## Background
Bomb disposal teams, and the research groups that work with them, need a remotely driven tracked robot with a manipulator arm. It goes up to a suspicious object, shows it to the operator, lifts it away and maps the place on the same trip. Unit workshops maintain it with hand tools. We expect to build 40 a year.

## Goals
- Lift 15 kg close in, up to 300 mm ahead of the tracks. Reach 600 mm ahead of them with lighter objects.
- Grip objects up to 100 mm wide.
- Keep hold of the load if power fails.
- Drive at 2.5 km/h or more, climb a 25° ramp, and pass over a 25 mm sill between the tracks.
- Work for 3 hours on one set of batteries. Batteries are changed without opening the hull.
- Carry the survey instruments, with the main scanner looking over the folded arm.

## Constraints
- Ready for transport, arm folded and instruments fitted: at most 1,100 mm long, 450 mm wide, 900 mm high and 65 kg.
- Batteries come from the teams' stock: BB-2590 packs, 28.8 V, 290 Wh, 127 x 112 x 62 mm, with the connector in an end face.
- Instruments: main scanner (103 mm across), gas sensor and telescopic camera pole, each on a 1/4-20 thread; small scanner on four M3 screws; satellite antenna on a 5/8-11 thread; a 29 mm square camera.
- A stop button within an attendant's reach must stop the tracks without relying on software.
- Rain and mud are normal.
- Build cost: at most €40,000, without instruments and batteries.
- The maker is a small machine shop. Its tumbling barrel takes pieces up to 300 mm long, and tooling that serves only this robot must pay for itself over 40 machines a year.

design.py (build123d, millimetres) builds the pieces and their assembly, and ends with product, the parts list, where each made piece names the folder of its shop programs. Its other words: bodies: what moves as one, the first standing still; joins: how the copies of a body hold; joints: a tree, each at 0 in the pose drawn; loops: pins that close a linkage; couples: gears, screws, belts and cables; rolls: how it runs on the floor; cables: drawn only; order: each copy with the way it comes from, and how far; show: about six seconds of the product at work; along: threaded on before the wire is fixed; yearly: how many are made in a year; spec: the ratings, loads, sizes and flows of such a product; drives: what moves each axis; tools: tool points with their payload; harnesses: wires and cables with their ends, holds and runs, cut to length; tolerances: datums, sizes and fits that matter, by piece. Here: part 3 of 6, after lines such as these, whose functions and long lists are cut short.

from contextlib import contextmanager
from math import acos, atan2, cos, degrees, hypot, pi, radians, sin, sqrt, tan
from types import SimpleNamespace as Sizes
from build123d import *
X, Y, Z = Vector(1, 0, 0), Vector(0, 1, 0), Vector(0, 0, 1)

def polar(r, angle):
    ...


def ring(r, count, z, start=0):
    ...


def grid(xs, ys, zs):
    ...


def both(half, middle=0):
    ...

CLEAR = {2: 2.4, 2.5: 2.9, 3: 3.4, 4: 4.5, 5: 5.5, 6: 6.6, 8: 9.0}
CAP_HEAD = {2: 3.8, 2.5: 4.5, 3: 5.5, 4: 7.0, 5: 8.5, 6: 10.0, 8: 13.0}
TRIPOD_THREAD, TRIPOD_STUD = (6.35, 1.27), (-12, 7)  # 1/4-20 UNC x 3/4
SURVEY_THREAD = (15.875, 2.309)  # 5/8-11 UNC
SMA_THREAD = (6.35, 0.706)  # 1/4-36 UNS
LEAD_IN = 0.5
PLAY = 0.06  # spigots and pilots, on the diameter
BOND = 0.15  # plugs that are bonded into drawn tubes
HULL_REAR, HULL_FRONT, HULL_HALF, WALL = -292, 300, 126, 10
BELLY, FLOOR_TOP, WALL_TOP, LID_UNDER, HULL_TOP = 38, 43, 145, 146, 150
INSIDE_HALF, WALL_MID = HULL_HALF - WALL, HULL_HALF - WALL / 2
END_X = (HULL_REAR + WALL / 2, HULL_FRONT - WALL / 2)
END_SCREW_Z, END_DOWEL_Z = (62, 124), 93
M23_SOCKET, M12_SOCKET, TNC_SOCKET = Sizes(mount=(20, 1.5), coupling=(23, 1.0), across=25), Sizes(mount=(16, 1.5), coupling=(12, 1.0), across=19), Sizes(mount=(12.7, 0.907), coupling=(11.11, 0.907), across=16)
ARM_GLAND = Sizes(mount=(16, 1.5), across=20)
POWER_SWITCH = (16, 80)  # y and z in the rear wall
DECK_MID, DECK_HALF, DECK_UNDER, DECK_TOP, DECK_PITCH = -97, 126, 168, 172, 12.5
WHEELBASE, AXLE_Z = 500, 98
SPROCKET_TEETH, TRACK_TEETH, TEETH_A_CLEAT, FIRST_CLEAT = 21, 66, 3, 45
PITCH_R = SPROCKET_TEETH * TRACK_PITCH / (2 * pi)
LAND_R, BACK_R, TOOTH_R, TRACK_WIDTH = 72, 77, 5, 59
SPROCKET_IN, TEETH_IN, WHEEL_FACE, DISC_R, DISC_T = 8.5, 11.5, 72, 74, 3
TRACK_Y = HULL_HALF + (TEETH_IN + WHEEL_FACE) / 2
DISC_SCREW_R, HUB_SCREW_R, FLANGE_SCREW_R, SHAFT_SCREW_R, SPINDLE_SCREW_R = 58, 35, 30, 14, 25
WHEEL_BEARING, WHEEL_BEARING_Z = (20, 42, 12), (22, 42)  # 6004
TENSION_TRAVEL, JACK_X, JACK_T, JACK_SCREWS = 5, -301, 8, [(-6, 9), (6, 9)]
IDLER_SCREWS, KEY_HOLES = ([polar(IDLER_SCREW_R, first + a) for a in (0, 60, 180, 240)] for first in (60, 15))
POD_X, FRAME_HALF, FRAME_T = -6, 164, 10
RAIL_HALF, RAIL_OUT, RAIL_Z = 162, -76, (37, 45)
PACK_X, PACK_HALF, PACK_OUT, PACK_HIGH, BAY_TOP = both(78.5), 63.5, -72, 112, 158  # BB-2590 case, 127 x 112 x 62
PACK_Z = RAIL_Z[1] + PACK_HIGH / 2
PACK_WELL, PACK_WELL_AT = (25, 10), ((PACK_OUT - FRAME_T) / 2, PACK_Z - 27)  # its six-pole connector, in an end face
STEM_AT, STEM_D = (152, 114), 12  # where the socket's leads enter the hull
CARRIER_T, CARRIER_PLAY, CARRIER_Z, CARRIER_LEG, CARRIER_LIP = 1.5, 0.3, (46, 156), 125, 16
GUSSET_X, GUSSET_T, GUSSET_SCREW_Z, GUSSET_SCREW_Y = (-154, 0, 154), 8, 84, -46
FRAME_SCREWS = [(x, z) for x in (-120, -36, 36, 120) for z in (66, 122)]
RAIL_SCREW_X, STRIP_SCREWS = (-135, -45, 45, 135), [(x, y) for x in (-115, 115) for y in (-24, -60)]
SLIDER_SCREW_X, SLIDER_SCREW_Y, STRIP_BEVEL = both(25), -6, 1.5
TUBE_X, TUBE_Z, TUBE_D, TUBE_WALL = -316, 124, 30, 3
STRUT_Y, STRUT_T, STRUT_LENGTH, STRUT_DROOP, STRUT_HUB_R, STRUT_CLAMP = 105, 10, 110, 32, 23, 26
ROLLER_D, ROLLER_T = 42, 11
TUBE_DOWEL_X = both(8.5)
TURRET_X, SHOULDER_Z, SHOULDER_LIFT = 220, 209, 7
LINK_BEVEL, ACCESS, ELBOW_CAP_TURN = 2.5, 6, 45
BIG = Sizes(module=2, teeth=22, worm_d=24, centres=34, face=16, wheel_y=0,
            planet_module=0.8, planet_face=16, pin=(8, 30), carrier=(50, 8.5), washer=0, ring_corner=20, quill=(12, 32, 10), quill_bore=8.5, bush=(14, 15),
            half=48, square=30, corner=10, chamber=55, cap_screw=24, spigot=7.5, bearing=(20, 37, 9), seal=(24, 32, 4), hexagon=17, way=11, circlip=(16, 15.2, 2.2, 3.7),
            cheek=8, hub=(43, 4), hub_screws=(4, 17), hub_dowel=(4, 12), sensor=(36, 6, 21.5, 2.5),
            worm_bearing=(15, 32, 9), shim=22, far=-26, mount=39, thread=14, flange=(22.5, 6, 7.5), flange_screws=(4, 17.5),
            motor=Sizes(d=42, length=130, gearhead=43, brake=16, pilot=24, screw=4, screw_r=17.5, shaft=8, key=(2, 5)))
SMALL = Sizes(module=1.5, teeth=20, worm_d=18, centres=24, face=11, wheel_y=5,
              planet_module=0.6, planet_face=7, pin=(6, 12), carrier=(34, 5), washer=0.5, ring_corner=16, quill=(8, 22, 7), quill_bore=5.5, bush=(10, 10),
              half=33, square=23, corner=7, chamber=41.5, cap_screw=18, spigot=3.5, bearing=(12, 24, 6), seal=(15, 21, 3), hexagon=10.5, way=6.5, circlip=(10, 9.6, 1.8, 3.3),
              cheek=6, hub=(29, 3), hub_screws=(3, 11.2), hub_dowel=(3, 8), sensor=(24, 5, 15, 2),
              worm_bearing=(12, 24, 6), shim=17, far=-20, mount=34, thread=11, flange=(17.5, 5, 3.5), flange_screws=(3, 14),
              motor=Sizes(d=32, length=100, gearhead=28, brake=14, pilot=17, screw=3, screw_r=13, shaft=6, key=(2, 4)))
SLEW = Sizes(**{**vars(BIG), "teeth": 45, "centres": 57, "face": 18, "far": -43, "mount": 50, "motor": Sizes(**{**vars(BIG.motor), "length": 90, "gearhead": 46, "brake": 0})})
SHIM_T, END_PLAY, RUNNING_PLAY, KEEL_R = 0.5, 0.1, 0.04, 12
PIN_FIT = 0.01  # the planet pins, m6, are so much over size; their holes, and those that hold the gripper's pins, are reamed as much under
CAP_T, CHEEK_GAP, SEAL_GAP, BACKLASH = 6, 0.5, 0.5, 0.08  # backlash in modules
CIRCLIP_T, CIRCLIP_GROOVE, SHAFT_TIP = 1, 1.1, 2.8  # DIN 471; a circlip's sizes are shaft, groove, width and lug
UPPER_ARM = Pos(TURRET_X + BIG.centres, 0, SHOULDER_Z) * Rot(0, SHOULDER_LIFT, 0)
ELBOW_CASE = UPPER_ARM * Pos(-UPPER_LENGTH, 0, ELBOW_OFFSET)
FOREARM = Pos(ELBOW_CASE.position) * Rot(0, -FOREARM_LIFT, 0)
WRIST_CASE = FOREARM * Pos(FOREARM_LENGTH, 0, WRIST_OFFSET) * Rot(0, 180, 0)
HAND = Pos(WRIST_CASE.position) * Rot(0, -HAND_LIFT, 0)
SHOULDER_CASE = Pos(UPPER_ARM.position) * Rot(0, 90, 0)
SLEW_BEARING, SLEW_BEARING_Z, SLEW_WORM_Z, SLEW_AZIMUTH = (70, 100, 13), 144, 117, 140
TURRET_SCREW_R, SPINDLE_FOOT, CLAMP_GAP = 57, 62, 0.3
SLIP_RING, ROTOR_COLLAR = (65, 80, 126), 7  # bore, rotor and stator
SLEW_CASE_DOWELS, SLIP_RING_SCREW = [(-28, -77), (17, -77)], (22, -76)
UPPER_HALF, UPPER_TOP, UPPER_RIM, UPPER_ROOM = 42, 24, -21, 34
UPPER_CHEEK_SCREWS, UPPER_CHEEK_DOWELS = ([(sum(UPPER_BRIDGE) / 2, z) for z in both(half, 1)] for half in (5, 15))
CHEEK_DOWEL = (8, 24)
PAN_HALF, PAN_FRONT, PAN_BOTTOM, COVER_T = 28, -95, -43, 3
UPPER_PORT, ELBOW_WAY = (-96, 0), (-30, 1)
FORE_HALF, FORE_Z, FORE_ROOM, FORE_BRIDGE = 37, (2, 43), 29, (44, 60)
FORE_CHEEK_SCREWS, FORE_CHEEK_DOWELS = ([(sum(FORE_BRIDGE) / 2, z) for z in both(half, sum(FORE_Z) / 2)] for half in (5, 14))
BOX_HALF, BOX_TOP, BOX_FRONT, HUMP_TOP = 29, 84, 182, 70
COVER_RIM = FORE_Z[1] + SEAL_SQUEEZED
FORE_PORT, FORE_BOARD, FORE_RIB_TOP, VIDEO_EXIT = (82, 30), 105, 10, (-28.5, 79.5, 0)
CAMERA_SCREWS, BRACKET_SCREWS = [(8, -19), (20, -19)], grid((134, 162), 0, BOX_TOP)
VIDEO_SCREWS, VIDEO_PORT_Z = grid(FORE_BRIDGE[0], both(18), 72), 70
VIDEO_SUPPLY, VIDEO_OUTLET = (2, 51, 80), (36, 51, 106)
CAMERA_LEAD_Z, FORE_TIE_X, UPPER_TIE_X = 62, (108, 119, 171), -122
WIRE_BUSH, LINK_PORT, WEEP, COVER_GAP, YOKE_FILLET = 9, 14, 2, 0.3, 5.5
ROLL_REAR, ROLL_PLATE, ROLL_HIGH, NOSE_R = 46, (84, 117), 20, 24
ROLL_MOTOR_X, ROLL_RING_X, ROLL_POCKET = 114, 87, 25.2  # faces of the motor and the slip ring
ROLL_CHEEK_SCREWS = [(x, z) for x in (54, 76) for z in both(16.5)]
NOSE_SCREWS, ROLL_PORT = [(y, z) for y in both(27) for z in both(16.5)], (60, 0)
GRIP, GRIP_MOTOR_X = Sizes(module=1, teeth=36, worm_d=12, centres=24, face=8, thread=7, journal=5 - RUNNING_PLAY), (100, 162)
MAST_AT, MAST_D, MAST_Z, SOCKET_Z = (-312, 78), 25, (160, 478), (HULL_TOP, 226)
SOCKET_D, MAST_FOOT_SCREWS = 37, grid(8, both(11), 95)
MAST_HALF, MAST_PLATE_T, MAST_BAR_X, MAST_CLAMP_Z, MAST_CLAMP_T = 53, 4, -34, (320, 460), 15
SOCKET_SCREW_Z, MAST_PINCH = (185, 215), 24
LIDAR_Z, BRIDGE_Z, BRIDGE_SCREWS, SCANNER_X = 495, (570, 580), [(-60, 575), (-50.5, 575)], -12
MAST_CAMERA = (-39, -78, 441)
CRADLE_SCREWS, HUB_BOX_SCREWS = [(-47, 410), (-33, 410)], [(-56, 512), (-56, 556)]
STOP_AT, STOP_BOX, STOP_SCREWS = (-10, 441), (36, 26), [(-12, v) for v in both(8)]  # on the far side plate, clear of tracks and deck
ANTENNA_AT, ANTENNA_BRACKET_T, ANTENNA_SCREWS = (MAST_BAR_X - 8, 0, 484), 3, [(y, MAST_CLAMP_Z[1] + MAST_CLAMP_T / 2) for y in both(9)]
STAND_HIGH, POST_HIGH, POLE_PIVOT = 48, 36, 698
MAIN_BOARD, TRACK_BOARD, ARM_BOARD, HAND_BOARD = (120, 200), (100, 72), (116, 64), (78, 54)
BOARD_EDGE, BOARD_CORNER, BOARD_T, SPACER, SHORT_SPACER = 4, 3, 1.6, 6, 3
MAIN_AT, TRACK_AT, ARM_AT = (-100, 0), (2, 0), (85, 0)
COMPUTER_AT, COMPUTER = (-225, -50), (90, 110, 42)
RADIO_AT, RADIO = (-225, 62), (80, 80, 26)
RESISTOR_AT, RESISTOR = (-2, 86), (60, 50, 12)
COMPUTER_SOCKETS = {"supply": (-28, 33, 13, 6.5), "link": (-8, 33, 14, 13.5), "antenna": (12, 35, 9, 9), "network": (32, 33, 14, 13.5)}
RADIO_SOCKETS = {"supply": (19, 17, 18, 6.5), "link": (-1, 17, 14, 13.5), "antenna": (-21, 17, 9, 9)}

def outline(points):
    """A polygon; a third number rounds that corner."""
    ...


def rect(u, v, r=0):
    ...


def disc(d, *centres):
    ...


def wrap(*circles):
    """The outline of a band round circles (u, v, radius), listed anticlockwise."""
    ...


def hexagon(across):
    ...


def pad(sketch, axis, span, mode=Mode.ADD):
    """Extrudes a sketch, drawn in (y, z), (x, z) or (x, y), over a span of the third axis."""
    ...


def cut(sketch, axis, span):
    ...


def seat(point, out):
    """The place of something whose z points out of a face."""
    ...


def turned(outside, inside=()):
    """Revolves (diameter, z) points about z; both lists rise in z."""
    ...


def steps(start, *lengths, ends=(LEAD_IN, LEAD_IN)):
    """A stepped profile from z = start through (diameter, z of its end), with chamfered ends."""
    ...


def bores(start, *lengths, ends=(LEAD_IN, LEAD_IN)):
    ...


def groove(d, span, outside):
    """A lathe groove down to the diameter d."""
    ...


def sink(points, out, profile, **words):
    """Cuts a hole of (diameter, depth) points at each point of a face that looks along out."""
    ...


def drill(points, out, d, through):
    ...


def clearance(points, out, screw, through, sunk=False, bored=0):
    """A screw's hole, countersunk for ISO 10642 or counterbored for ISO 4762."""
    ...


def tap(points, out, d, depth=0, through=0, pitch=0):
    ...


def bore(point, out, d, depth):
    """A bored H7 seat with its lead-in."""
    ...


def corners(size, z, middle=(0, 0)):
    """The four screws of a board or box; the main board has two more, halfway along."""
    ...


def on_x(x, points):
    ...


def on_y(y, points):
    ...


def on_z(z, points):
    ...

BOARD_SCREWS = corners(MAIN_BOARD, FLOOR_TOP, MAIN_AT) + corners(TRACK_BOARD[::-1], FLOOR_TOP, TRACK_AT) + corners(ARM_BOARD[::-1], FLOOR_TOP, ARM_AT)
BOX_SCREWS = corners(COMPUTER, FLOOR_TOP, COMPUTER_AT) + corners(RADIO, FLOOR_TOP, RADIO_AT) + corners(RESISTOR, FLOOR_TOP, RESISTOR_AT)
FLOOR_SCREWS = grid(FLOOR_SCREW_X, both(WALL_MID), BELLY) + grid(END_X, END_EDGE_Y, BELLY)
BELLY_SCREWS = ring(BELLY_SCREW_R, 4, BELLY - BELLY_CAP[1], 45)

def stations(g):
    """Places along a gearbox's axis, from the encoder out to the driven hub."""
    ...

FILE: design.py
# ---------------------------------------------------------------- mast and deck fittings

def make_mast_foot():
    """Threaded on the cross tube, and bolted to the hull's rear below it, so that the mast stays when the lid comes off."""
    wall, (heads, _, low) = HULL_REAR - MAST_AT[0], MAST_FOOT_SCREWS[0]
    with BuildPart() as foot:
        pad(outline([(-24, HULL_TOP, 3), (wall - 1, HULL_TOP), (wall - 1, low + 20, 20), (wall, low + 10), (wall, low - 8), (heads, low - 8), (heads, low + 10, 5.5), (-24, low + 10, 19)]), "y", both(SOCKET_D / 2))
        bore((TUBE_X - MAST_AT[0], SOCKET_D / 2, TUBE_Z), Y, TUBE_D + 0.3, SOCKET_D)
        clearance(MAST_FOOT_SCREWS, -X, 5, wall - heads)
        tap([(0, 0, HULL_TOP)], Z, 8, through=14)
    return foot.part


def make_mast_socket():
    foot, top = SOCKET_Z
    with BuildPart() as socket:
        turned(steps(foot, (SOCKET_D, top), ends=(LEAD_IN, 2)), bores(foot, (CLEAR[8], MAST_Z[0]), (MAST_D + 0.2, top), ends=(0, 1)))
        tap(grid(0, -SOCKET_D / 2, SOCKET_SCREW_Z), -Y, 6, through=7)
    return socket.part


def make_mast_tube():
    with BuildPart() as tube:
        pad(disc(MAST_D) - disc(MAST_D - 4), "z", MAST_Z)
    return tube.part


def make_mast_clamp():
    """A split collar on the tube, with a cross bar behind it for the side plates."""
    height, mid = (0, MAST_CLAMP_T), MAST_CLAMP_T / 2
    half = [(MAST_BAR_X - 5, MAST_HALF), (MAST_BAR_X + 5, MAST_HALF), (MAST_BAR_X + 5, 18, 5.5), (12, 18, 10), (18, 8, 3.2), (29, 8, 2)]
    with BuildPart() as clamp:
        pad(outline([(x, -y, *r) for x, y, *r in half] + half[::-1]), "z", height)
        cut(rect((0, 30), both(1.7)), "z", height)
        bore((0, 0, MAST_CLAMP_T), Z, MAST_D, MAST_CLAMP_T)
        clearance([(MAST_PINCH, -8, mid)], -Y, 5, 6.3)
        tap([(MAST_PINCH, 8, mid)], Y, 5, through=6.3)
        for side in (-1, 1):
            tap([(MAST_BAR_X, side * MAST_HALF, mid)], Y * side, 4, 10)
        tap([(MAST_BAR_X - 5, y, mid) for y, _ in ANTENNA_SCREWS], -X, 3, 8)
    return clamp.part


def make_antenna_bracket():
    (face, _, z), foot = ANTENNA_AT, [(*screw, 5) for screw in ANTENNA_SCREWS]
    with BuildPart() as bracket:
        pad(wrap(*foot, (0, z, 8)), "x", (face, face + ANTENNA_BRACKET_T))
        drill([ANTENNA_AT], -X, 6.5, ANTENNA_BRACKET_T)
        clearance(on_x(face, ANTENNA_SCREWS), -X, 3, ANTENNA_BRACKET_T)
    return bracket.part


def make_mast_plate():
    low, top = MAST_CLAMP_Z[0] - 2, BRIDGE_Z[1]
    holes = [(MAST_BAR_X, z + MAST_CLAMP_T / 2) for z in MAST_CLAMP_Z] + BRIDGE_SCREWS + CRADLE_SCREWS + HUB_BOX_SCREWS + [(STOP_AT[0] + u, STOP_AT[1] + v) for u, v in STOP_SCREWS]
    with BuildPart() as plate:
        pad(outline([(MAST_BAR_X - 6, low, 2), (MAST_BAR_X + 6, low, 2), (MAST_BAR_X + 6, 392, 10), (-16, 430, 10), (-16, 488, 4), (-45, 497, 6), (-45, top, 2), (-65, top, 2),
                     (-65, 470, 20), (-54, 402, 10), (MAST_BAR_X - 6, 390, 10)]), "y", both(MAST_PLATE_T / 2))
        clearance(on_y(MAST_PLATE_T / 2, holes), Y, 4, MAST_PLATE_T)
    return plate.part


def stud_hole(z):
    """For a stainless stud that is threaded from end to end, so that its unit screws down onto the face."""
    tap([(0, 0, z)], Z, TRIPOD_THREAD[0], 2 - TRIPOD_STUD[0], pitch=TRIPOD_THREAD[1])


def make_lidar_post():
    with BuildPart() as post:
        turned(steps(MAST_Z[1] - 20, (MAST_D - 4 - BOND, MAST_Z[1]), (MAST_D, LIDAR_Z - 5), (48, LIDAR_Z)))
        stud_hole(LIDAR_Z)
    return post.part


def make_scanner_bridge():
    half = [(-65, MAST_HALF), (-45, MAST_HALF), (-36, 24, 8), (SCANNER_X + 22, 22, 3)]
    with BuildPart() as bridge:
        pad(outline([(x, -y, *r) for x, y, *r in half] + half[::-1]), "z", BRIDGE_Z)
        clearance(grid(both(16, SCANNER_X), both(16), BRIDGE_Z[0]), -Z, 3, 10, sunk=True)
        for side in (-1, 1):
            tap(on_y(side * MAST_HALF, BRIDGE_SCREWS), Y * side, 4, 10)
    return bridge.part


def make_camera_cradle():
    x, y, z = MAST_CAMERA
    plate, shelf = -MAST_HALF - MAST_PLATE_T, z - 14.5
    with BuildPart() as cradle:
        pad(outline([(plate, 403), (plate, shelf), (y - 15, shelf), (y - 15, shelf - 5), (plate - 5, shelf - 5, 5.5), (plate - 5, 403)]), "x", both(20, x))
        clearance(on_y(plate - 5, CRADLE_SCREWS), -Y, 4, 5)
        clearance(grid(both(10, x), y, shelf - 5), -Z, 3, 5)
    return cradle.part

def make_deck_stand():
    """Carries the pole or the sensor head on a 1/4-20 stud."""
    with BuildPart() as stand:
        turned(steps(0, (38, 10), (33, STAND_HIGH)))
        stud_hole(STAND_HIGH)
        tap(grid(0, both(DECK_PITCH), 0), -Z, 4, 9)
    return stand.part


def make_antenna_post():
    with BuildPart() as post:
        turned(steps(0, (9, POST_HIGH)))
        tap([(0, 0, 0)], -Z, 4, 9)
        tap([(0, 0, POST_HIGH)], Z, 4, 9)
    return post.part


def make_antenna_plate():
    with BuildPart() as plate:
        turned(steps(0, (72, 5), (SURVEY_THREAD[0], 17), ends=(LEAD_IN, 1.2)))
        groove(12.8, (5, 9), SURVEY_THREAD[0])  # thread relief
        clearance(ring(2 * DECK_PITCH, 4, 5), Z, 4, 5, sunk=True)
    return plate.part


# ---------------------------------------------------------------- circuit boards

def board(size):
    with BuildPart() as laminate:
        pad(rect(both(size[0] / 2), both(size[1] / 2), BOARD_CORNER), "z", (0, BOARD_T))
        cut(disc(3.2, *corners(size, 0)), "z", (0, BOARD_T))
    return laminate.part


def make_main_board():
    return board(MAIN_BOARD)


def make_track_driver():
    return board(TRACK_BOARD)


def make_arm_driver():
    return board(ARM_BOARD)


def make_hand_driver():
    return board(HAND_BOARD)


# ---------------------------------------------------------------- standard parts

KEY = {2: 1.5, 2.5: 2, 3: 2.5, 4: 3, 5: 4, 6: 5, 8: 6}
SMALL_KEY = {3: 2, 4: 2.5, 5: 3, 6: 4, 8: 5}
WASHER_M6 = (6.4, 12, 1.6)


def make_screw(kind, d, length):
    """Screw: ISO 4762. Button: ISO 7380. Countersunk: ISO 10642. Set screw: ISO 4026."""
    shank = steps(-length, (d, 0), ends=(0.12 * d, 0))
    with BuildPart() as screw:
        if kind == "Screw":
            turned(shank + steps(0, (CAP_HEAD[d], d), ends=(0, 0.1 * d)))
            cut(hexagon(KEY[d]), "z", (0.45 * d, d))
        elif kind == "Button":
            head = {6: 10.5, 8: 14}.get(d, 1.9 * d)
            turned(shank + [(head, 0), (head, 0.08 * d), (0.91 * head, 0.22 * d), (0.7 * head, 0.41 * d), (0.46 * head, 0.55 * d)])
            cut(hexagon(SMALL_KEY[d]), "z", (0.15 * d, d))
        elif kind == "Countersunk":
            turned(shank[:-1] + [(d, -0.62 * d), (2.24 * d, 0)])
            cut(hexagon(SMALL_KEY[d]), "z", (-0.44 * d, 0))
        else:
            turned(shank)
            cut(hexagon(d / 2), "z", (-0.49 * d, 0))
    return screw.part


def sleeve(inside, outside, length, start=0):
    with BuildPart() as part:
        turned(steps(start, (outside, start + length), ends=(0, 0)), bores(start, (inside, start + length), ends=(0, 0)))
    return part.part


def make_ring(size, which):
    inside, outside, wide = size
    race, balls = (inside + share * (outside - inside) for share in (0.32, 0.6))
    track = lambda play: steps(0, (race + 2 * play, wide / 3 - play), (balls + 2 * play, 2 * wide / 3 + play), (race + 2 * play, wide), ends=(0, 0))
    plain = lambda d: steps(0, (d, wide), ends=(0, 0))
    with BuildPart() as part:
        turned(*((track(0), plain(inside)) if which == "inner" else (plain(outside), track(0.02))))
    return part.part


def make_lock_nut(size):
    thread, outside, thick = size[:3]
    with BuildPart() as nut:
        turned(steps(0, (outside, thick), ends=(thick / 3, 0.3)), bores(0, (thread, thick), ends=(0, 0)))
        for k in range(4):
            cut(Rot(0, 0, 90 * k) * rect((outside / 2 - 2, outside), both(2.2)), "z", (0, thick))
    return nut.part


def make_dowel(d, length):
    with BuildPart() as pin:
        turned(steps(0, (d, length), ends=(d / 10, d / 10)))
    return pin.part


def make_planet_pin(g):
    return make_dowel(g.pin[0] + PIN_FIT, g.pin[1])


def make_circlip(g):
    _, inside, wide, lug = g.circlip
    eyes = [polar((inside + lug) / 2 + 0.1, a) for a in both(degrees(1.3 * lug / (inside + lug)))]
    with BuildPart() as clip:
        pad(disc(inside + 1.6 * wide, (-0.2 * wide, 0)) + disc(lug - 0.2, *eyes), "z", (0, CIRCLIP_T))
        cut(disc(inside) + disc(1.5, *eyes) + rect((0, inside), both(lug / 4)), "z", (0, CIRCLIP_T))
    return clip.part


def make_tripod_stud():
    with BuildPart() as stud:
        turned(steps(TRIPOD_STUD[0], (TRIPOD_THREAD[0], TRIPOD_STUD[1])))
        cut(hexagon(TRIPOD_THREAD[0] / 2), "z", (TRIPOD_STUD[1] - 3, TRIPOD_STUD[1]))
    return stud.part


def make_nut(d, across, thick, collar=0):
    with BuildPart() as nut:
        pad(hexagon(across), "z", (0, thick))
        if collar:
            turned([(0.94 * across, thick), (0.8 * across, collar)])
        cut(disc(d), "z", (0, thick + collar))
    return nut.part


TIE_MOUNT = (10, 3.5)


def make_tie_mount():
    wide, high = TIE_MOUNT
    with BuildPart() as mount:
        pad(rect(both(wide / 2), both(wide / 2), 1), "z", (0, 1))
        pad(rect(both(3), (0, high)) - rect(both(1.6), (1, high - 1)), "y", both(1.5))
    return mount.part


def make_grommet(hole, bundle):
    with BuildPart() as grommet:
        turned(steps(-6, (hole + 0.2, 0)), bores(-6, (bundle, 0)))
    return grommet.part


def make_wire_bush(length=6):
    with BuildPart() as bush:
        turned(steps(-length, (WIRE_BUSH - 0.1, -5), (WIRE_BUSH + 0.05, 0), (WIRE_BUSH + 2, 0.6), ends=(0, 0)), bores(-length, (WIRE_BUSH - 1, 0.6), ends=(0.3, 0.6)))
    return bush.part


def cable_tie(*round_these):
    """A band in (y, z) round corners (y, z, radius); its head lies under the link."""
    under = min(z - r for _, z, r in round_these)
    with BuildPart() as tie:
        pad(wrap(*((y, z, r + 1.2) for y, z, r in round_these)) - wrap(*round_these), "x", both(2.4))
        pad(rect(both(4), (under - 5, under - 0.6), 1), "x", both(4))
    return tie.part


def mirrored(half):
    return half + [(-y, z, r) for y, z, r in half[::-1]]


def make_forearm_tie():
    far = [(FORE_HALF - LINK_BEVEL, FORE_Z[0] + LINK_BEVEL, LINK_BEVEL), (FORE_HALF - 0.9, COVER_RIM + COVER_T, 1), (BOX_HALF - LINK_BEVEL, BOX_TOP - LINK_BEVEL, LINK_BEVEL)]
    edges = mirrored(far)
    return cable_tie(*edges[:4], (-BOX_HALF - TIE_MOUNT[1] - 2.3, CAMERA_LEAD_Z, 3.5), *edges[4:])


def make_upper_arm_tie():
    return cable_tie(*mirrored([(PAN_HALF, PAN_BOTTOM + 1, 1), (UPPER_HALF - 0.9, UPPER_RIM - COVER_T, 1), (UPPER_HALF - LINK_BEVEL, UPPER_TOP - LINK_BEVEL, LINK_BEVEL)]))


def make_round_tie(d):
    with BuildPart() as tie:
        pad(disc(d + 2.2) - disc(d), "z", both(1.25))
        pad(rect(both(2.4), (-d / 2 - 4.5, -d / 2 - 0.5), 1), "z", both(2))
        pad(rect(both(0.55), (-d / 2 - 16, -d / 2 - 1)), "z", both(1.25))
    return tie.part


def make_camera_gland():
    with BuildPart() as gland:
        turned(steps(-4, (8, 2), (9, 15), ends=(LEAD_IN, 1.5)))
        pad(hexagon(11), "z", (0, 2))
        pad(disc(8, (0, 10)), "x", (0, 16))
    return gland.part


def make_blanking_plug():
    with BuildPart() as plug:
        turned(steps(-7, (ACCESS + 0.2, 0), (ACCESS + 2, 1), ends=(LEAD_IN, 0.4)))
    return plug.part


# ---------------------------------------------------------------- bought units

TRACK_HEAD, TRACK_PILOT, TRACK_MOTOR_DROP, TRACK_MOTOR_END = 25, 22, 29.5, -210
ROLL_MOTOR = Sizes(d=24, length=82, gearhead=36, brake=13, pilot=10, screw=3, screw_r=9, shaft=6, key=(2, 4))
WHEEL_NUT = (20, 32, 6, 1.0)
TRACK_MOTOR_TAPS = [((u, side * TRACK_HEAD, v), Y * side) for u, v, _ in ring(SPINDLE_SCREW_R, 4, 0, 45) for side in (-1, 1)]


def make_track_gearmotor():
    with BuildPart() as unit:
        pad(rect(both(24), (-TRACK_MOTOR_DROP - 24.5, 24), 5), "y", both(TRACK_HEAD))
        for d, span in ((46, (-78, -24)), (49, (-180, -78)), (42, (TRACK_MOTOR_END, -180))):  # planetary stage, motor, brake with encoder
            pad(disc(d, (0, -TRACK_MOTOR_DROP)), "x", span)
        cut(disc(TRACK_PILOT), "y", both(TRACK_HEAD))
        cut(disc(26), "y", both(10))
        for point, out in TRACK_MOTOR_TAPS:
            drill([point], out, 5, 12)
    return unit.part


def make_track_gearmotor_output():
    with BuildPart() as output:
        turned(steps(-20.5, (21.9, -9.95), (25.9, 9.95), (21.9, 20.5)))
        cut(hexagon(10), "z", both(21))
    return output.part


def make_gearmotor(m):
    with BuildPart() as unit:
        turned(steps(-2, (m.pilot - PLAY, 0), (m.d, m.gearhead), (m.d - 3, m.gearhead + 3), (m.d - 1, m.length - (m.brake or 6)), (m.d - 4, m.length), ends=(0.3, 1)))
        drill([(0, 0, -2)], -Z, m.shaft + 0.1, 10)
        cut(disc(m.shaft + 3), "z", (5, 8))
        drill(motor_taps(m), -Z, m.screw, 2.5 * m.screw)
    return unit.part


def motor_taps(m):
    return ring(m.screw_r, 2, 0, 90) if m is ROLL_MOTOR else ring(m.screw_r, 4, 0)


def make_gearmotor_output(m, reach, keyed):
    with BuildPart() as output:
        turned(steps(-reach, (m.shaft - 0.02, 5.05), (m.shaft + 2.9, 7.95), ends=(LEAD_IN, 0)))
        pad(rect((0, m.key[1] - 0.2), both(m.key[0] / 2 - 0.01)), "z", (0.5 - reach, keyed - reach))
    return output.part


def make_grip_gearmotor():
    with BuildPart() as unit:
        turned(steps(GRIP_MOTOR_X[0], (19 - 0.02, GRIP_MOTOR_X[1])))
        drill([(0, 0, GRIP_MOTOR_X[1])], Z, 4.1, 8)
        cut(disc(7), "z", (GRIP_MOTOR_X[1] - 8, GRIP_MOTOR_X[1] - 5))
    return unit.part


def make_grip_gearmotor_output():
    face = GRIP_MOTOR_X[1]
    with BuildPart() as output:
        turned(steps(face - 7.95, (6.9, face - 5.05), (4 - 0.02, face + 9), ends=(0, 0.3)))
        cut(rect(both(2), (1.5, 3)), "z", (face + 0.5, face + 9))
    return output.part


def make_encoder(g):
    d, thick, spread, screw = g.sensor
    with BuildPart() as head:
        pad(disc(d), "z", (0, thick))
        pad(wrap(*((x, 0, screw + 0.2) for x in both(spread))), "z", (0, 2.5))
        cut(disc(g.bearing[0] + 1) + disc(CLEAR[screw], *grid(both(spread), 0, 0)), "z", (0, thick))
    return head.part


SLIP_RING_TOP = SLEW_WORM_Z - SLEW.flange[0]
ROTOR_TAPS = [((0, side * SLIP_RING[1] / 2, SPINDLE_FOOT + ROTOR_COLLAR / 2), Y * side) for side in (-1, 1)]


def make_turret_slip_ring():
    """Two platters, with tracks on both faces: 72 of width for 70 of tracks."""
    with BuildPart() as stator:
        pad(disc(SLIP_RING[2]), "z", (SPINDLE_FOOT + ROTOR_COLLAR, SLIP_RING_TOP))
        pad(wrap((0, 0, 14), (*SLIP_RING_SCREW, 6)), "z", (SLIP_RING_TOP - 2, SLIP_RING_TOP))
        cut(disc(SLIP_RING[1] + 0.4) + disc(CLEAR[4], SLIP_RING_SCREW), "z", (SPINDLE_FOOT, SLIP_RING_TOP))
    return stator.part


def make_turret_slip_ring_rotor():
    with BuildPart() as rotor:
        turned(steps(SPINDLE_FOOT, (SLIP_RING[1], SLIP_RING_TOP)), bores(SPINDLE_FOOT, (SLIP_RING[0], SLIP_RING_TOP)))
        for point, out in ROTOR_TAPS:
            drill([point], out, 4, 8)
    return rotor.part


def make_roll_slip_ring():
    with BuildPart() as stator:
        turned(steps(ROLL_PLATE[0] - 16, (16, ROLL_PLATE[0]), (12, ROLL_RING_X)))
        drill([(0, 0, ROLL_RING_X)], Z, 7.2, 12)
    return stator.part


def make_roll_slip_ring_rotor():
    with BuildPart() as rotor:
        turned(steps(ROLL_RING_X - 11, (7, ROLL_RING_X + 0.5), (10 - PLAY, ROLL_RING_X + 4)))
    return rotor.part


def make_battery_pack():
    """About its middle, with the connector toward +x."""
    with BuildPart() as pack:
        pad(rect(both(PACK_HALF), both((-PACK_OUT - FRAME_T) / 2), 3), "z", both(PACK_HIGH / 2))
        cut(disc(PACK_WELL[0], (0, PACK_WELL_AT[1] - PACK_Z)), "x", (PACK_HALF - PACK_WELL[1], PACK_HALF))
    return pack.part


def make_pack_socket(hand):
    """Its flat body lies against an outer gusset. The pack slides onto it along rail and side frame"""
    face, back = hand * (PACK_X[1] + PACK_HALF + CARRIER_PLAY), hand * (GUSSET_X[-1] - GUSSET_T / 2)
    stem = (hand * STEM_AT[0], STEM_AT[1])
    with BuildPart() as socket:
        pad(disc(PACK_WELL[0] - 0.4, PACK_WELL_AT), "x", (face, face - hand * (PACK_WELL[1] - 1)))
        chamfer(socket.faces().sort_by(Axis.X)[0 if hand > 0 else -1].edges(), 2)
        pad(wrap((*PACK_WELL_AT, 14), (-FRAME_T - 7.5, STEM_AT[1] - 3, 6)), "x", (face, back))
        pad(disc(18, stem), "y", (-FRAME_T - 15, -FRAME_T))
        pad(disc(STEM_D, stem), "y", (-FRAME_T, WALL + 7))
    return socket.part


def make_panel_socket(kind):
    with BuildPart() as socket:
        turned(steps(-10, (kind.mount[0], 3), (kind.coupling[0], 12)))
        pad(hexagon(kind.across), "z", (0, 3))
    return socket.part


def make_arm_gland():
    with BuildPart() as gland:
        turned(steps(-10, (ARM_GLAND.mount[0], 3), (18, 30), ends=(LEAD_IN, 3)))
        pad(hexagon(ARM_GLAND.across), "z", (0, 3))
        pad(disc(16, (0, 21)), "x", (2, 26))
    return gland.part


def coupling(kind):
    drill([(0, 0, 3.5)], -Z, kind.coupling[0], 8.5)


def make_elbow_plug():
    with BuildPart() as plug:
        turned([(30, 3.5), (32, 5), (32, 16), (27, 17), (27, 22), (29, 23), (29, 29), (21, 38), (19, 64), (14, 71)])
        pad(disc(14, (0, 62)), "x", (0, 26))
        coupling(M23_SOCKET)
    return plug.part


def make_mast_plug():
    with BuildPart() as plug:
        turned([(26, 3.5), (28, 5), (28, 18), (24, 19), (24, 24), (27, 25), (27, 33), (23, 34), (23, 44), (17, 52), (12, 78)])
        coupling(M23_SOCKET)
    return plug.part


def make_angled_plug(kind):
    with BuildPart() as plug:
        turned(steps(3.5, (kind.across, 15), (kind.across - 4, 29), ends=(LEAD_IN, 2)))
        pad(disc(kind.across - 8, (0, 21)), "x", (2, 26))
        coupling(kind)
    return plug.part


def make_radio_plug():
    with BuildPart() as plug:
        turned(steps(3.5, (15, 16), (11, 24), ends=(LEAD_IN, 0)) + [(8, 24), (5, 46)])
        coupling(TNC_SOCKET)
    return plug.part


def make_stop_box():
    with BuildPart() as box:
        pad(rect(both(STOP_BOX[0] / 2), both(STOP_BOX[0] / 2), 6), "z", (0, STOP_BOX[1]))
        chamfer(box.faces().sort_by(Axis.Z)[-1].edges(), 2)
        drill(on_z(0, STOP_SCREWS), -Z, 4, 8)
    return box.part


def make_stop_button():
    with BuildPart() as button:
        turned(steps(STOP_BOX[1], (24, STOP_BOX[1] + 9), (40, STOP_BOX[1] + 20), ends=(0, 4)))
    return button.part


def make_power_switch():
    with BuildPart() as button:
        turned(steps(-24, (14, -8), (16, 0), (19, 3), (13, 8)))
    return button.part


def cased(size, fins, sockets):
    """An electronics box on a flanged base; sockets: y, z, width and height of each in its front."""
    long, wide, high = size
    with BuildPart() as box:
        pad(rect(both(long / 2), both(wide / 2), 3), "z", (0, 3))
        pad(rect(both(long / 2), both(wide / 2 - 9), 3), "z", (0, high))
        for k in range(fins):
            cut(rect(both(1.5, 7 * k - long / 2 + 7), both(wide)), "z", (high - 5, high))
        drill(corners(size, 3), Z, CLEAR[3], 3)
        for y, z, across, tall in sockets.values():
            cut(rect(both(across / 2, y), both(tall / 2, z), 1), "x", (long / 2 - 3, long / 2))
    return box.part


def make_computer():
    return cased(COMPUTER, 6, COMPUTER_SOCKETS)


def make_radio():
    return cased(RADIO, 4, RADIO_SOCKETS)


def make_brake_resistor():
    return cased(RESISTOR, 0, {})


def make_arm_camera():
    with BuildPart() as camera:
        pad(outline([(-22, -27, 3), (22, -27, 3), (22, 24, 20), (-22, 24, 20)]), "x", (-58, 48))
        pad(disc(42) - disc(34), "x", (48, 62))
        pad(disc(10, (0, -6)), "x", (-68, -58))
        for side in (-1, 1):
            drill(on_y(side * 22, CAMERA_SCREWS), Y * side, 4, 8)
    return camera.part


def make_video_unit():
    face = FORE_BRIDGE[0]
    with BuildPart() as unit:
        pad(rect((22, face), both(40), 3), "z", (61, 93))
        for y in (-30, -24, -9, -3, 3, 9, 24, 30):
            cut(rect((22, 25), both(1.5, y)), "z", (61, 93))
        pad(disc(18, (33, 80)), "y", (40, 58))
        pad(disc(13, VIDEO_SUPPLY[1:]), "x", (VIDEO_SUPPLY[0], 33))
        pad(wrap((*VIDEO_SUPPLY[1:], 6), (*VIDEO_OUTLET[1:], 6)), "x", (VIDEO_OUTLET[0], face))
        clearance([(22, y, z) for _, y, z in VIDEO_SCREWS], -X, 3, face - 22, bored=7)
    return unit.part


def make_lidar_base():
    with BuildPart() as base:
        turned(steps(0, (103, 19), ends=(2, 0)))
        drill([(0, 0, 0)], -Z, TRIPOD_THREAD[0], 9)
    return base.part


def make_lidar_window():
    with BuildPart() as window:
        turned(steps(19, (101, 53), ends=(0, 0)))
    return window.part


def make_lidar_cap():
    with BuildPart() as cap:
        turned(steps(53, (103, 72), ends=(0, 0)))
        fillet(cap.edges().sort_by(Axis.Z)[-1], 6)
    return cap.part


def make_scanner():
    with BuildPart() as scanner:
        pad(rect(both(22), both(22), 3), "z", (0, 23))
        turned(steps(23, (56, 44), (43, 54), (50, 59), (55, 82), ends=(2, 4)))
        for r, span in ((28, (23, 40)), (27.5, (66, 82))):
            cut(disc(2.4, *ring(r, 30, 0)), "z", span)
        drill(grid(both(16), both(16), 0), -Z, 3, 8)
    return scanner.part


def make_mast_camera():
    with BuildPart() as camera:
        pad(rect(both(14.5), both(14.5), 2), "x", both(21))
        pad(disc(28), "x", (21, 25))
        pad(disc(40), "x", (25, 35))
        for side in (-1, 1):
            cut(rect(both(17), both(10), 1.5), "y", (side * 13.7, side * 14.5))
        pad(disc(7, (-6, 0)), "z", (14.5, 19))
        drill([(35, 0, 0)], X, 25.4, 5)  # C-mount, 1-32 UN
        drill(grid(both(10), 0, -14.5), -Z, 3, 7)
    return camera.part


def make_camera_lens():
    with BuildPart() as lens:
        turned(steps(-4, (25.4, 0), (29, 8), (32, 16), (29, 20), (32, 30), (30, 38), (41, 52), ends=(0, 1)))
        sink([(0, 0, 52)], Z, [(36, 0), (28, 6), (0, 4)], kind="glass")
    return lens.part


def make_sensor_hub():
    with BuildPart() as hub:
        pad(rect((-68, -50), (20, MAST_HALF), 2), "z", (497, 568))
        drill(on_y(MAST_HALF, HUB_BOX_SCREWS), Y, 4, 8)
    return hub.part


def make_antenna_jack():
    back = -ANTENNA_BRACKET_T
    with BuildPart() as jack:
        turned(steps(back, (SMA_THREAD[0], 8), ends=(0, 0.3)))
        pad(rect(both(4.5), both(4.5), 1), "z", (back - 9, back))
        pad(disc(4.5, (0, back - 5)), "x", (0, 12))
    return jack.part


def make_stub_antenna():
    with BuildPart() as antenna:
        turned(steps(3, (9, 12), (11, 62), ends=(LEAD_IN, 3)))
        drill([(0, 0, 3)], -Z, SMA_THREAD[0], 5)
    return antenna.part


def make_clamp_knob():
    with BuildPart() as knob:
        turned(steps(-16, (5, 0), (10, 22), (22, 36), ends=(LEAD_IN, 2)))
        cut(disc(7, *ring(12.5, 6, 0)), "z", (22, 36))
    return knob.part


def make_camera_pole():
    foot = DECK_TOP + STAND_HIGH
    with BuildPart() as pole:
        turned([(30, foot), (32, foot + 2), (32, 364), (28, 368)] + steps(368, (18, 466), (15, 578), (12, 680), (20, 690), ends=(0, 1)))
        cut(rect(both(16), (foot + 30, 350)), "y", (-16, -14))
        for y in (-6.4, 0, 6.4):  # action camera finger mount
            pad(wrap((0, POLE_PIVOT - 9, 7), (0, POLE_PIVOT, 7)), "y", both(1.5, y))
        cut(disc(5.3, (0, POLE_PIVOT)), "y", (-3, 9))
        cut(disc(5, (0, POLE_PIVOT)), "y", (-9, -3))
        drill([(0, 0, foot)], -Z, TRIPOD_THREAD[0], 9)
    return pole.part


def make_pole_camera():
    with BuildPart() as camera:
        pad(rect(both(37), (9, 83), 9), "x", both(15))
        fillet(camera.faces().filter_by(Axis.X).edges(), 4)
        for side in (-1, 1):
            with Locations((side * 8, 0, 62)):
                Sphere(12, rotation=(0, 90, 0))
            pad(wrap((0, 0, 7), (0, 9, 7)), "y", both(1.7, side * 3.2))
        cut(disc(5.3), "y", both(9))
    return camera.part


def make_thumb_screw():
    with BuildPart() as screw:
        turned(steps(-16, (5, 0), (9, 20), (14, 34), ends=(LEAD_IN, 2)))
        cut(disc(6, *ring(8.5, 4, 0)), "z", (20, 34))
    return screw.part


def make_sensor_base():
    with BuildPart() as base:
        turned(steps(0, (38, 25), ends=(1.5, 0)))
        drill([(0, 0, 0)], -Z, TRIPOD_THREAD[0], 9)
    return base.part


def make_sensor_cap():
    with BuildPart() as cap:
        turned(steps(25, (40, 48), ends=(0, 3)))
        cut(disc(10, *ring(22.5, 8, 0)), "z", (25, 48))
    return cap.part


def make_gnss_antenna():
    with BuildPart() as antenna:
        turned([(36, 0), (36, 6), (66, 13), (66, 19), (90, 20), (92, 22), (92, 31)])
        fillet(antenna.edges().sort_by(Axis.Z)[-1], 5)
        pad(disc(10, (0, 22)), "x", (-58, -30))
        drill([(0, 0, 0)], -Z, SURVEY_THREAD[0], 14)
    return antenna.part


# ---------------------------------------------------------------- where every copy stands, and the order in which it is fitted

AT, BODIES, JOINS, ORDER, SCREWS, MOUNTS = {}, {"hull": []}, [], [[]], {}, {}
HERE, TURRET = Location(), Pos(TURRET_X, 0, 0)


def way(frame, v):
    return [round(c, 4) for c in (frame * Pos(v)).position - frame.position]


def spot(frame, *point):
    return [round(c, 3) for c in (frame * Pos(*point)).position]


def copy(piece, body, place):
    AT.setdefault(piece, []).append(place)
    BODIES.setdefault(body, []).append(name := f"{piece}-{len(AT[piece])}")
    return name


def step(names, frame, *moves, **words):
    """The copies come in along these moves, given from their place outward."""
    how = {"path": [way(frame, m) for m in moves]} if len(moves) > 1 else {"from": way(frame, moves[0].normalized()), "travel": round(moves[0].length)}
    ORDER[-1].append({"put": names, **how, **words})


def fit(piece, body, place, *moves, on=None, by="press", **words):
    """One copy, which comes in along its own axes."""
    step([name := copy(piece, body, place)], place, *moves, **words)
    JOINS.extend([name, other, by] for other in ([on] if isinstance(on, str) else on or []))
    return name


@contextmanager
def bench(name, frame, *moves, **words):
    """What is fitted inside is built aside, and comes in as one."""
    ORDER.append([])
    yield
    built = ORDER.pop()
    ORDER[-1].append({"group": name, "steps": built})
    step(["@" + name], frame, *moves, **words)


def screws(kind, d, length, body, frame, points, out, *moves):
    SCREWS[piece := f"{kind} M{d}x{length}"] = (kind, d, length)
    step(names := [copy(piece, body, frame * seat(p, out)) for p in points], frame, *(moves or [out * (length + 10)]))
    return names


def bearing(kind, place, move, inner, outer):
    """inner, outer: the body and the copy that each ring sits on or in; no copy where a journal slides in."""
    names = [copy(f"{kind} {which} ring", body, place) for which, (body, _) in (("inner", inner), ("outer", outer))]
    JOINS.extend([name, host, "press"] for name, (_, host) in zip(names, (inner, outer)) if host)
    step(names, place, move)


def dowels(size, body, frame, points, out, hosts, proud=0):
    """Driven in at points of a face that looks along out."""
    names = [copy("Dowel {}x{}".format(*size), body, frame * seat(p, out) * Pos(0, 0, proud - size[1])) for p in points]
    JOINS.extend([name, host, "press"] for name in names for host in hosts)
    step(names, frame, out * (size[1] + 10))


def cheek_dowels(body, frame, points, link):
    for side in SIDES.values():
        dowels(CHEEK_DOWEL, body, frame, on_y(side * stations(BIG).cheek, points), Y * side, [link], proud=BIG.cheek - 0.5)


def unit(place, move, *parts):
    step(names := [copy(piece, body, place) for piece, body in parts], place, move)
    return names


def following(piece):
    return f"{piece}-{len(AT.get(piece, [])) + 1}"


def axes(origin, x, z):
    return Plane(origin=origin, x_dir=x, z_dir=z).location


def tie_mount(name, body, host, frame, point, out, along):
    place = frame * axes(point, along, out)
    MOUNTS[name] = fit("Tie mount", body, place, Z * 20, on=host, by="glue"), place


SIDES = {"right": -1, "left": 1}
PACK_SOCKETS = {"Pack socket": 1, "Mirrored pack socket": -1}


def lay_hull():
    fit("Hull floor", "hull", HERE, Z * 50)
    ends = [fit(piece, "hull", Pos(x, 0, 0), Z * 120) for piece, x in zip(("Hull rear", "Hull front"), END_X)]
    for side in SIDES.values():
        for x, end in zip(END_X, ends):
            fit("Dowel 4x16", "hull", seat((x, side * (INSIDE_HALF - 7.5), END_DOWEL_Z), Y * side), Z * 30, on=end)
        wall = fit("Hull side", "hull", Pos(0, side * WALL_MID, 0), Y * side * 40)
        tie_mount(("wall", side), "hull", wall, HERE, (-8, side * INSIDE_HALF, PACK_Z), -Y * side, X)
        screws("Button", 5, 20, "hull", HERE, grid(END_X, side * HULL_HALF, END_SCREW_Z), Y * side)
    screws("Countersunk", 4, 16, "hull", HERE, FLOOR_SCREWS, -Z)
    fit("Belly cap", "hull", TURRET, -Z * 20)
    screws("Countersunk", 4, 10, "hull", TURRET, BELLY_SCREWS, -Z)


def wheel_place(x, side, screw_angle):
    """Turned so that a tooth gap meets a tooth of the track, with the disc's screws as near to screw_angle as the teeth allow."""
    first = (FIRST_CLEAT - WHEELBASE if x > 0 else FIRST_CLEAT) / PITCH_R
    gaps = [90 - degrees(first) + 360 * k / SPROCKET_TEETH for k in range(SPROCKET_TEETH)]
    u, v = polar(1, min(gaps, key=lambda a: abs((a - screw_angle + 45) % 90 - 45)))
    return axes((x, side * HULL_HALF, AXLE_Z), (u, 0, v), Y * side)


def lay_wheel(body, wheel, spindle):
    with bench(body, wheel, Z * 90):
        hub = fit("Wheel hub", body, wheel, Z * 80)
        for z, out in zip(WHEEL_BEARING_Z, (-1, 1)):
            if out > 0:
                fit("Wheel spacer", "hull", wheel, Z * 50)
            bearing("Wheel bearing", wheel * Pos(0, 0, z), Z * out * 50, ("hull", spindle), (body, hub))
        fit("Wheel seal", body, wheel * Pos(0, 0, 14.5), -Z * 30, on=hub)
        fit("Sprocket", body, wheel, -Z * 80)
        screws("Screw", 5, 20, body, wheel, ring(HUB_SCREW_R, 4, WHEEL_FACE - 5.5, 45), Z)
    fit("Lock nut M20", "hull", wheel * Pos(0, 0, WHEEL_BEARING_Z[1] + WHEEL_BEARING[2]), Z * 40)


def pod_place(side):
    return Pos(POD_X, side * HULL_HALF, 0) * Rot(0, 0, 90 + 90 * side)

def lay_track(name, side):
    front, rear = (axes((x, side * HULL_HALF, AXLE_Z), X, Y * side) for x in (WHEELBASE / 2, -WHEELBASE / 2))
    drive, idler = wheel_place(WHEELBASE / 2, side, 45), wheel_place(-WHEELBASE / 2, side, 18)
    driven, idling, pod = f"{name} sprocket", f"{name} idler", pod_place(side)
    motor = Pos(WHEELBASE / 2, side * (INSIDE_HALF - TRACK_HEAD), AXLE_Z)
    step([copy("Track gearmotor", "hull", motor), copy("Track gearmotor output", driven, drive * Pos(0, 0, -WALL - TRACK_HEAD))], HERE, Z * 120)
    drive_spindle = fit("Drive spindle", "hull", front, Z * 30)
    screws("Screw", 5, 25, "hull", front, ring(SPINDLE_SCREW_R, 4, 6, 45), Z)
    idler_spindle = fit("Idler spindle", "hull", rear, Z * 30)
    step([copy("Washer M6", "hull", rear * Pos(p)) for p in on_z(JACK_T, IDLER_SCREWS)], rear, Z * 30)
    screws("Button", 6, 20, "hull", rear, on_z(JACK_T + WASHER_M6[2], IDLER_SCREWS), Z)
    jack = axes((JACK_X, side * HULL_HALF, AXLE_Z), -X * side, Y * side)
    fit("Jack block", "hull", jack, Z * 70)
    screws("Countersunk", 4, 16, "hull", jack, on_z(JACK_T, JACK_SCREWS), Z)
    screws("Screw", 4, 45, "hull", jack, [(side * 12, 0, JACK_T / 2)], X * side)
    with bench(f"{name} pod", pod, -Y * 90):
        fit("Side frame", "hull", pod, Z * 50)
        fit("Lower rail", "hull", pod, -Y * 30)
        screws("Countersunk", 4, 20, "hull", pod, grid(RAIL_SCREW_X, 0, sum(RAIL_Z) / 2), Y)
        step([copy("Gusset", "hull", pod * Pos(x, 0, 0)) for x in GUSSET_X], pod, -Y * 80)
        screws("Countersunk", 4, 20, "hull", pod, grid(GUSSET_X, 0, GUSSET_SCREW_Z), Y)
        screws("Countersunk", 4, 20, "hull", pod, grid(GUSSET_X, GUSSET_SCREW_Y, RAIL_Z[0]), -Z)
        fit("Wear strip", "hull", pod, -Z * 30)
        screws("Countersunk", 4, 12, "hull", pod, on_z(AXLE_Z - LAND_R + TOOTH_R, STRIP_SCREWS), -Z)
        step([copy("Top slider", "hull", pod * Pos(x, 0, 0)) for x in PACK_X], pod, Z * 30)
        screws("Countersunk", 3, 16, "hull", pod, [(x + u, SLIDER_SCREW_Y, AXLE_Z + LAND_R - TOOTH_R) for x in PACK_X for u in SLIDER_SCREW_X], Z)
    screws("Countersunk", 5, 20, "hull", pod, on_y(-FRAME_T, FRAME_SCREWS), -Y)
    for piece, hand in PACK_SOCKETS.items():
        fit(piece, "hull", pod, -Y * 100)
        fit("Nut M12", "hull", pod * seat((hand * STEM_AT[0], WALL, STEM_AT[1]), Y), Z * 20)
    lay_wheel(driven, drive, drive_spindle)
    lay_wheel(idling, idler, idler_spindle)
    face = WHEEL_FACE + DISC_T
    with bench(f"{name} drive shaft", drive, Z * 130):
        pinned = [fit(piece, driven, drive, Z * 30) for piece in ("Drive shaft", "Drive flange")]
        screws("Button", 5, 8, driven, drive, [(0, 0, face)], Z)
        screws("Button", 5, 12, driven, drive, ring(SHAFT_SCREW_R, 4, face), Z)
        dowels((4, 12), driven, drive, ring(SHAFT_SCREW_R, 2, face, 45), Z, pinned)
    screws("Button", 5, 12, driven, drive, ring(FLANGE_SCREW_R, 4, face), Z)
    belt = axes((0, side * TRACK_Y, AXLE_Z), X, -Y)
    with bench(f"{name} track", belt, -Z * side * 80):
        fit("Track", "hull", belt, Z * 80, on=fit("Track cord", "hull", belt, Z * 80), by="overmould")
    fit("Front disc", driven, drive, Z * 30)
    with bench(f"{name} rear disc", idler, Z * 30):
        fit("Rear disc", idling, idler, Z * 30)
        fit("Centre cap", idling, idler * Pos(0, 0, face), Z * 30)
        fit("Nut M5", idling, idler * seat((0, 0, WHEEL_FACE), -Z), Z * 30)
    for body, wheel in ((driven, drive), (idling, idler)):
        screws("Button", 5, 16, body, wheel, ring(DISC_SCREW_R, 4, face), Z)


def strut_place(side):
    return Pos(TUBE_X, side * STRUT_Y, TUBE_Z) * Rot(0, -STRUT_DROOP, 0) * axes((0, 0, 0), -X, Y)


def lay_struts():
    with bench("struts", HERE, -X * 80):
        tube = fit("Cross tube", "hull", seat((TUBE_X, 0, TUBE_Z), Y), Z * 30)
        fit("Mast foot", "hull", MAST, Y * 70)
        for name, side in SIDES.items():
            fit("Tube plug", "hull", axes((TUBE_X, side * INSIDE_HALF, TUBE_Z), X, Y * side), Z * 40, on=tube, by="glue")
            strut, roller, outer = strut_place(side), f"{name} roller", STRUT_T / 2 + 0.5 + ROLLER_T
            with bench(f"{name} strut", HERE, Y * side * 50):
                fit("Strut", f"{name} strut", strut, Z * 30)
                fit("Roller sleeve", roller, strut * Pos(STRUT_LENGTH, 0, 0), Z * 30)
                for out in (-1, 1):
                    fit("Roller", roller, strut * seat((STRUT_LENGTH, 0, out * (STRUT_T / 2 + 0.5)), Z * out), Z * 30)
                screws("Button", 6, 40, roller, strut, [(STRUT_LENGTH, 0, -outer)], -Z)
                fit("Nut M6", roller, strut * Pos(STRUT_LENGTH, 0, outer), Z * 30)
            screws("Screw", 5, 30, f"{name} strut", strut, [(STRUT_CLAMP, 17, 0)], Y)
    for k, side in enumerate(SIDES.values(), 1):
        dowels((4, 16), "hull", Pos(TUBE_X, side * HULL_HALF, TUBE_Z), grid(TUBE_DOWEL_X, 0, 0), Y * side, [f"Hull side-{k}", f"Tube plug-{k}"])
        fit("Tube cap", "hull", seat((TUBE_X, side * HULL_HALF, TUBE_Z), Y * side), Z * 30)
        screws("Button", 8, 30, "hull", HERE, [(TUBE_X, side * (HULL_HALF + 3), TUBE_Z)], Y * side)
    screws("Screw", 5, 20, "hull", MAST, MAST_FOOT_SCREWS, -X)


MAIN_PLACE, TRACK_PLACE, ARM_PLACE = (Pos(*at, FLOOR_TOP + SPACER) * Rot(0, 0, turn) for at, turn in ((MAIN_AT, 0), (TRACK_AT, -90), (ARM_AT, 90)))
FORE_PLACE = FOREARM * Pos(FORE_BOARD, 0, FORE_RIB_TOP + SHORT_SPACER)


def lay_electronics():
    step([copy("Spacer", "hull", Pos(p)) for p in BOARD_SCREWS], HERE, Z * 160)
    for piece, place in (("Main board", MAIN_PLACE), ("Track driver", TRACK_PLACE), ("Arm driver", ARM_PLACE)):
        fit(piece, "hull", place, Z * 160)
    screws("Screw", 3, 12, "hull", HERE, on_z(FLOOR_TOP + SPACER + BOARD_T, BOARD_SCREWS), Z, Z * 160)
    fit("Power switch", "hull", seat((HULL_REAR, *POWER_SWITCH), -X), Z * 40)
    for piece, at in (("Computer", COMPUTER_AT), ("Brake resistor", RESISTOR_AT), ("Radio", RADIO_AT)):
        fit(piece, "hull", Pos(*at, FLOOR_TOP), Z * 160)
    tie_mount("computer", "hull", "Computer-1", Pos(*COMPUTER_AT, FLOOR_TOP), (36, 12, COMPUTER[2]), Z, X)
    tie_mount("radio", "hull", "Radio-1", Pos(*RADIO_AT, FLOOR_TOP), (24, 4, RADIO[2]), Z, X)
    screws("Screw", 3, 8, "hull", HERE, on_z(FLOOR_TOP + 3, BOX_SCREWS), Z, Z * 160)


GEARBOXES = {"shoulder": (BIG, SHOULDER_CASE, "turret", "upper arm"), "elbow": (BIG, ELBOW_CASE, "upper arm", "forearm"), "wrist": (SMALL, WRIST_CASE, "forearm", "wrist")}
YOKES = {"shoulder": UPPER_ARM, "elbow": FOREARM, "wrist": HAND}
PORTS = {"shoulder": UPPER_PORT, "elbow": FORE_PORT, "wrist": ROLL_PORT}
CHEEK_SCREWS = {"shoulder": (5, 20, UPPER_CHEEK_SCREWS), "elbow": (5, 20, FORE_CHEEK_SCREWS), "wrist": (3, 12, ROLL_CHEEK_SCREWS)}


def worm_place(g, case):
    return case * axes((0, g.wheel_y, -g.centres), Z, X)


def sizer(g):
    return lambda piece: f"Wrist {piece.lower()}" if g is SMALL else "Turret worm" if g is SLEW and piece == "Worm" else piece


def lay_case(piece, joint, g, case, body):
    """A gear case, with the worm's far bearing."""
    housing, sized = fit(piece, body, case, Z * 50), sizer(g)
    bearing(sized("Worm bearing"), worm_place(g, case) * Pos(0, 0, g.far), Z * 110, (f"{joint} worm", None), (body, housing))
    return housing


def lay_worm_drive(joint, g, case, body, housing, wheel_angle=0):
    """The worm stands on an anvil while its near bearing is pressed on. Then it is screwed in past its wheel, until its shoulder meets the far bearing.
    A shim follows, picked to leave 0.02 of end play, and the gearmotor on its flange."""
    place, spins, sized, motor = worm_place(g, case), f"{joint} worm", sizer(g), f"{joint.capitalize()} gearmotor"
    phase = Rot(0, 0, g.teeth * wheel_angle)
    with bench(spins, place, Z * 110, lead=round(pi * g.module, 4), at=spot(place, 0, 0, 0)):
        shaft = fit(sized("Worm"), spins, place * phase, Z * 30)
        bearing(sized("Worm bearing"), place * Pos(0, 0, g.mount - SHIM_T - g.worm_bearing[2]), Z * 30, (spins, shaft), (body, housing))
    fit(sized("Worm shim"), body, place * Pos(0, 0, g.mount - SHIM_T), Z * 30)
    flange, (screw, spread), thick = place * Pos(0, 0, g.mount), g.flange_screws, g.flange[1]
    with bench(motor.lower(), place, Z * 60):
        step([copy(motor, body, flange * Pos(0, 0, thick)), copy(f"{motor} output", spins, flange * Pos(0, 0, thick) * phase)], flange, Z * 30)
        fit(sized("Motor flange"), body, flange, -Z * 50)
        screws("Countersunk", g.motor.screw, 2 * thick, body, flange, motor_taps(g.motor), -Z)
    screws("Screw", screw, 2 * thick, body, flange, grid(both(spread), both(spread), thick), Z, Z * 130)


def lay_cap(joint, side, journal=None):
    g, case, body, moved = GEARBOXES[joint]
    cap, sized = case * axes((0, side * g.half, 0), -Z, Y * side) * Rot(0, 0, ELBOW_CAP_TURN * (joint == "elbow")), sizer(g)
    fit(sized("Bearing retainer"), body, cap, Z * 30)
    with bench(f"{joint} {'far' if side > 0 else 'near'} cap", cap, Z * 40):
        cover = fit(sized("Bearing cap"), body, cap, Z * 30)
        bearing(sized("Joint bearing"), cap * Pos(0, 0, -g.spigot), -Z * 30, (moved, journal), (body, cover))
        fit(sized("Joint seal"), body, cap * Pos(0, 0, CAP_T - g.seal[2]), Z * 30, on=cover)
    screws("Countersunk", 3, 12, body, cap, grid(both(g.cap_screw), both(g.cap_screw), CAP_T), Z)
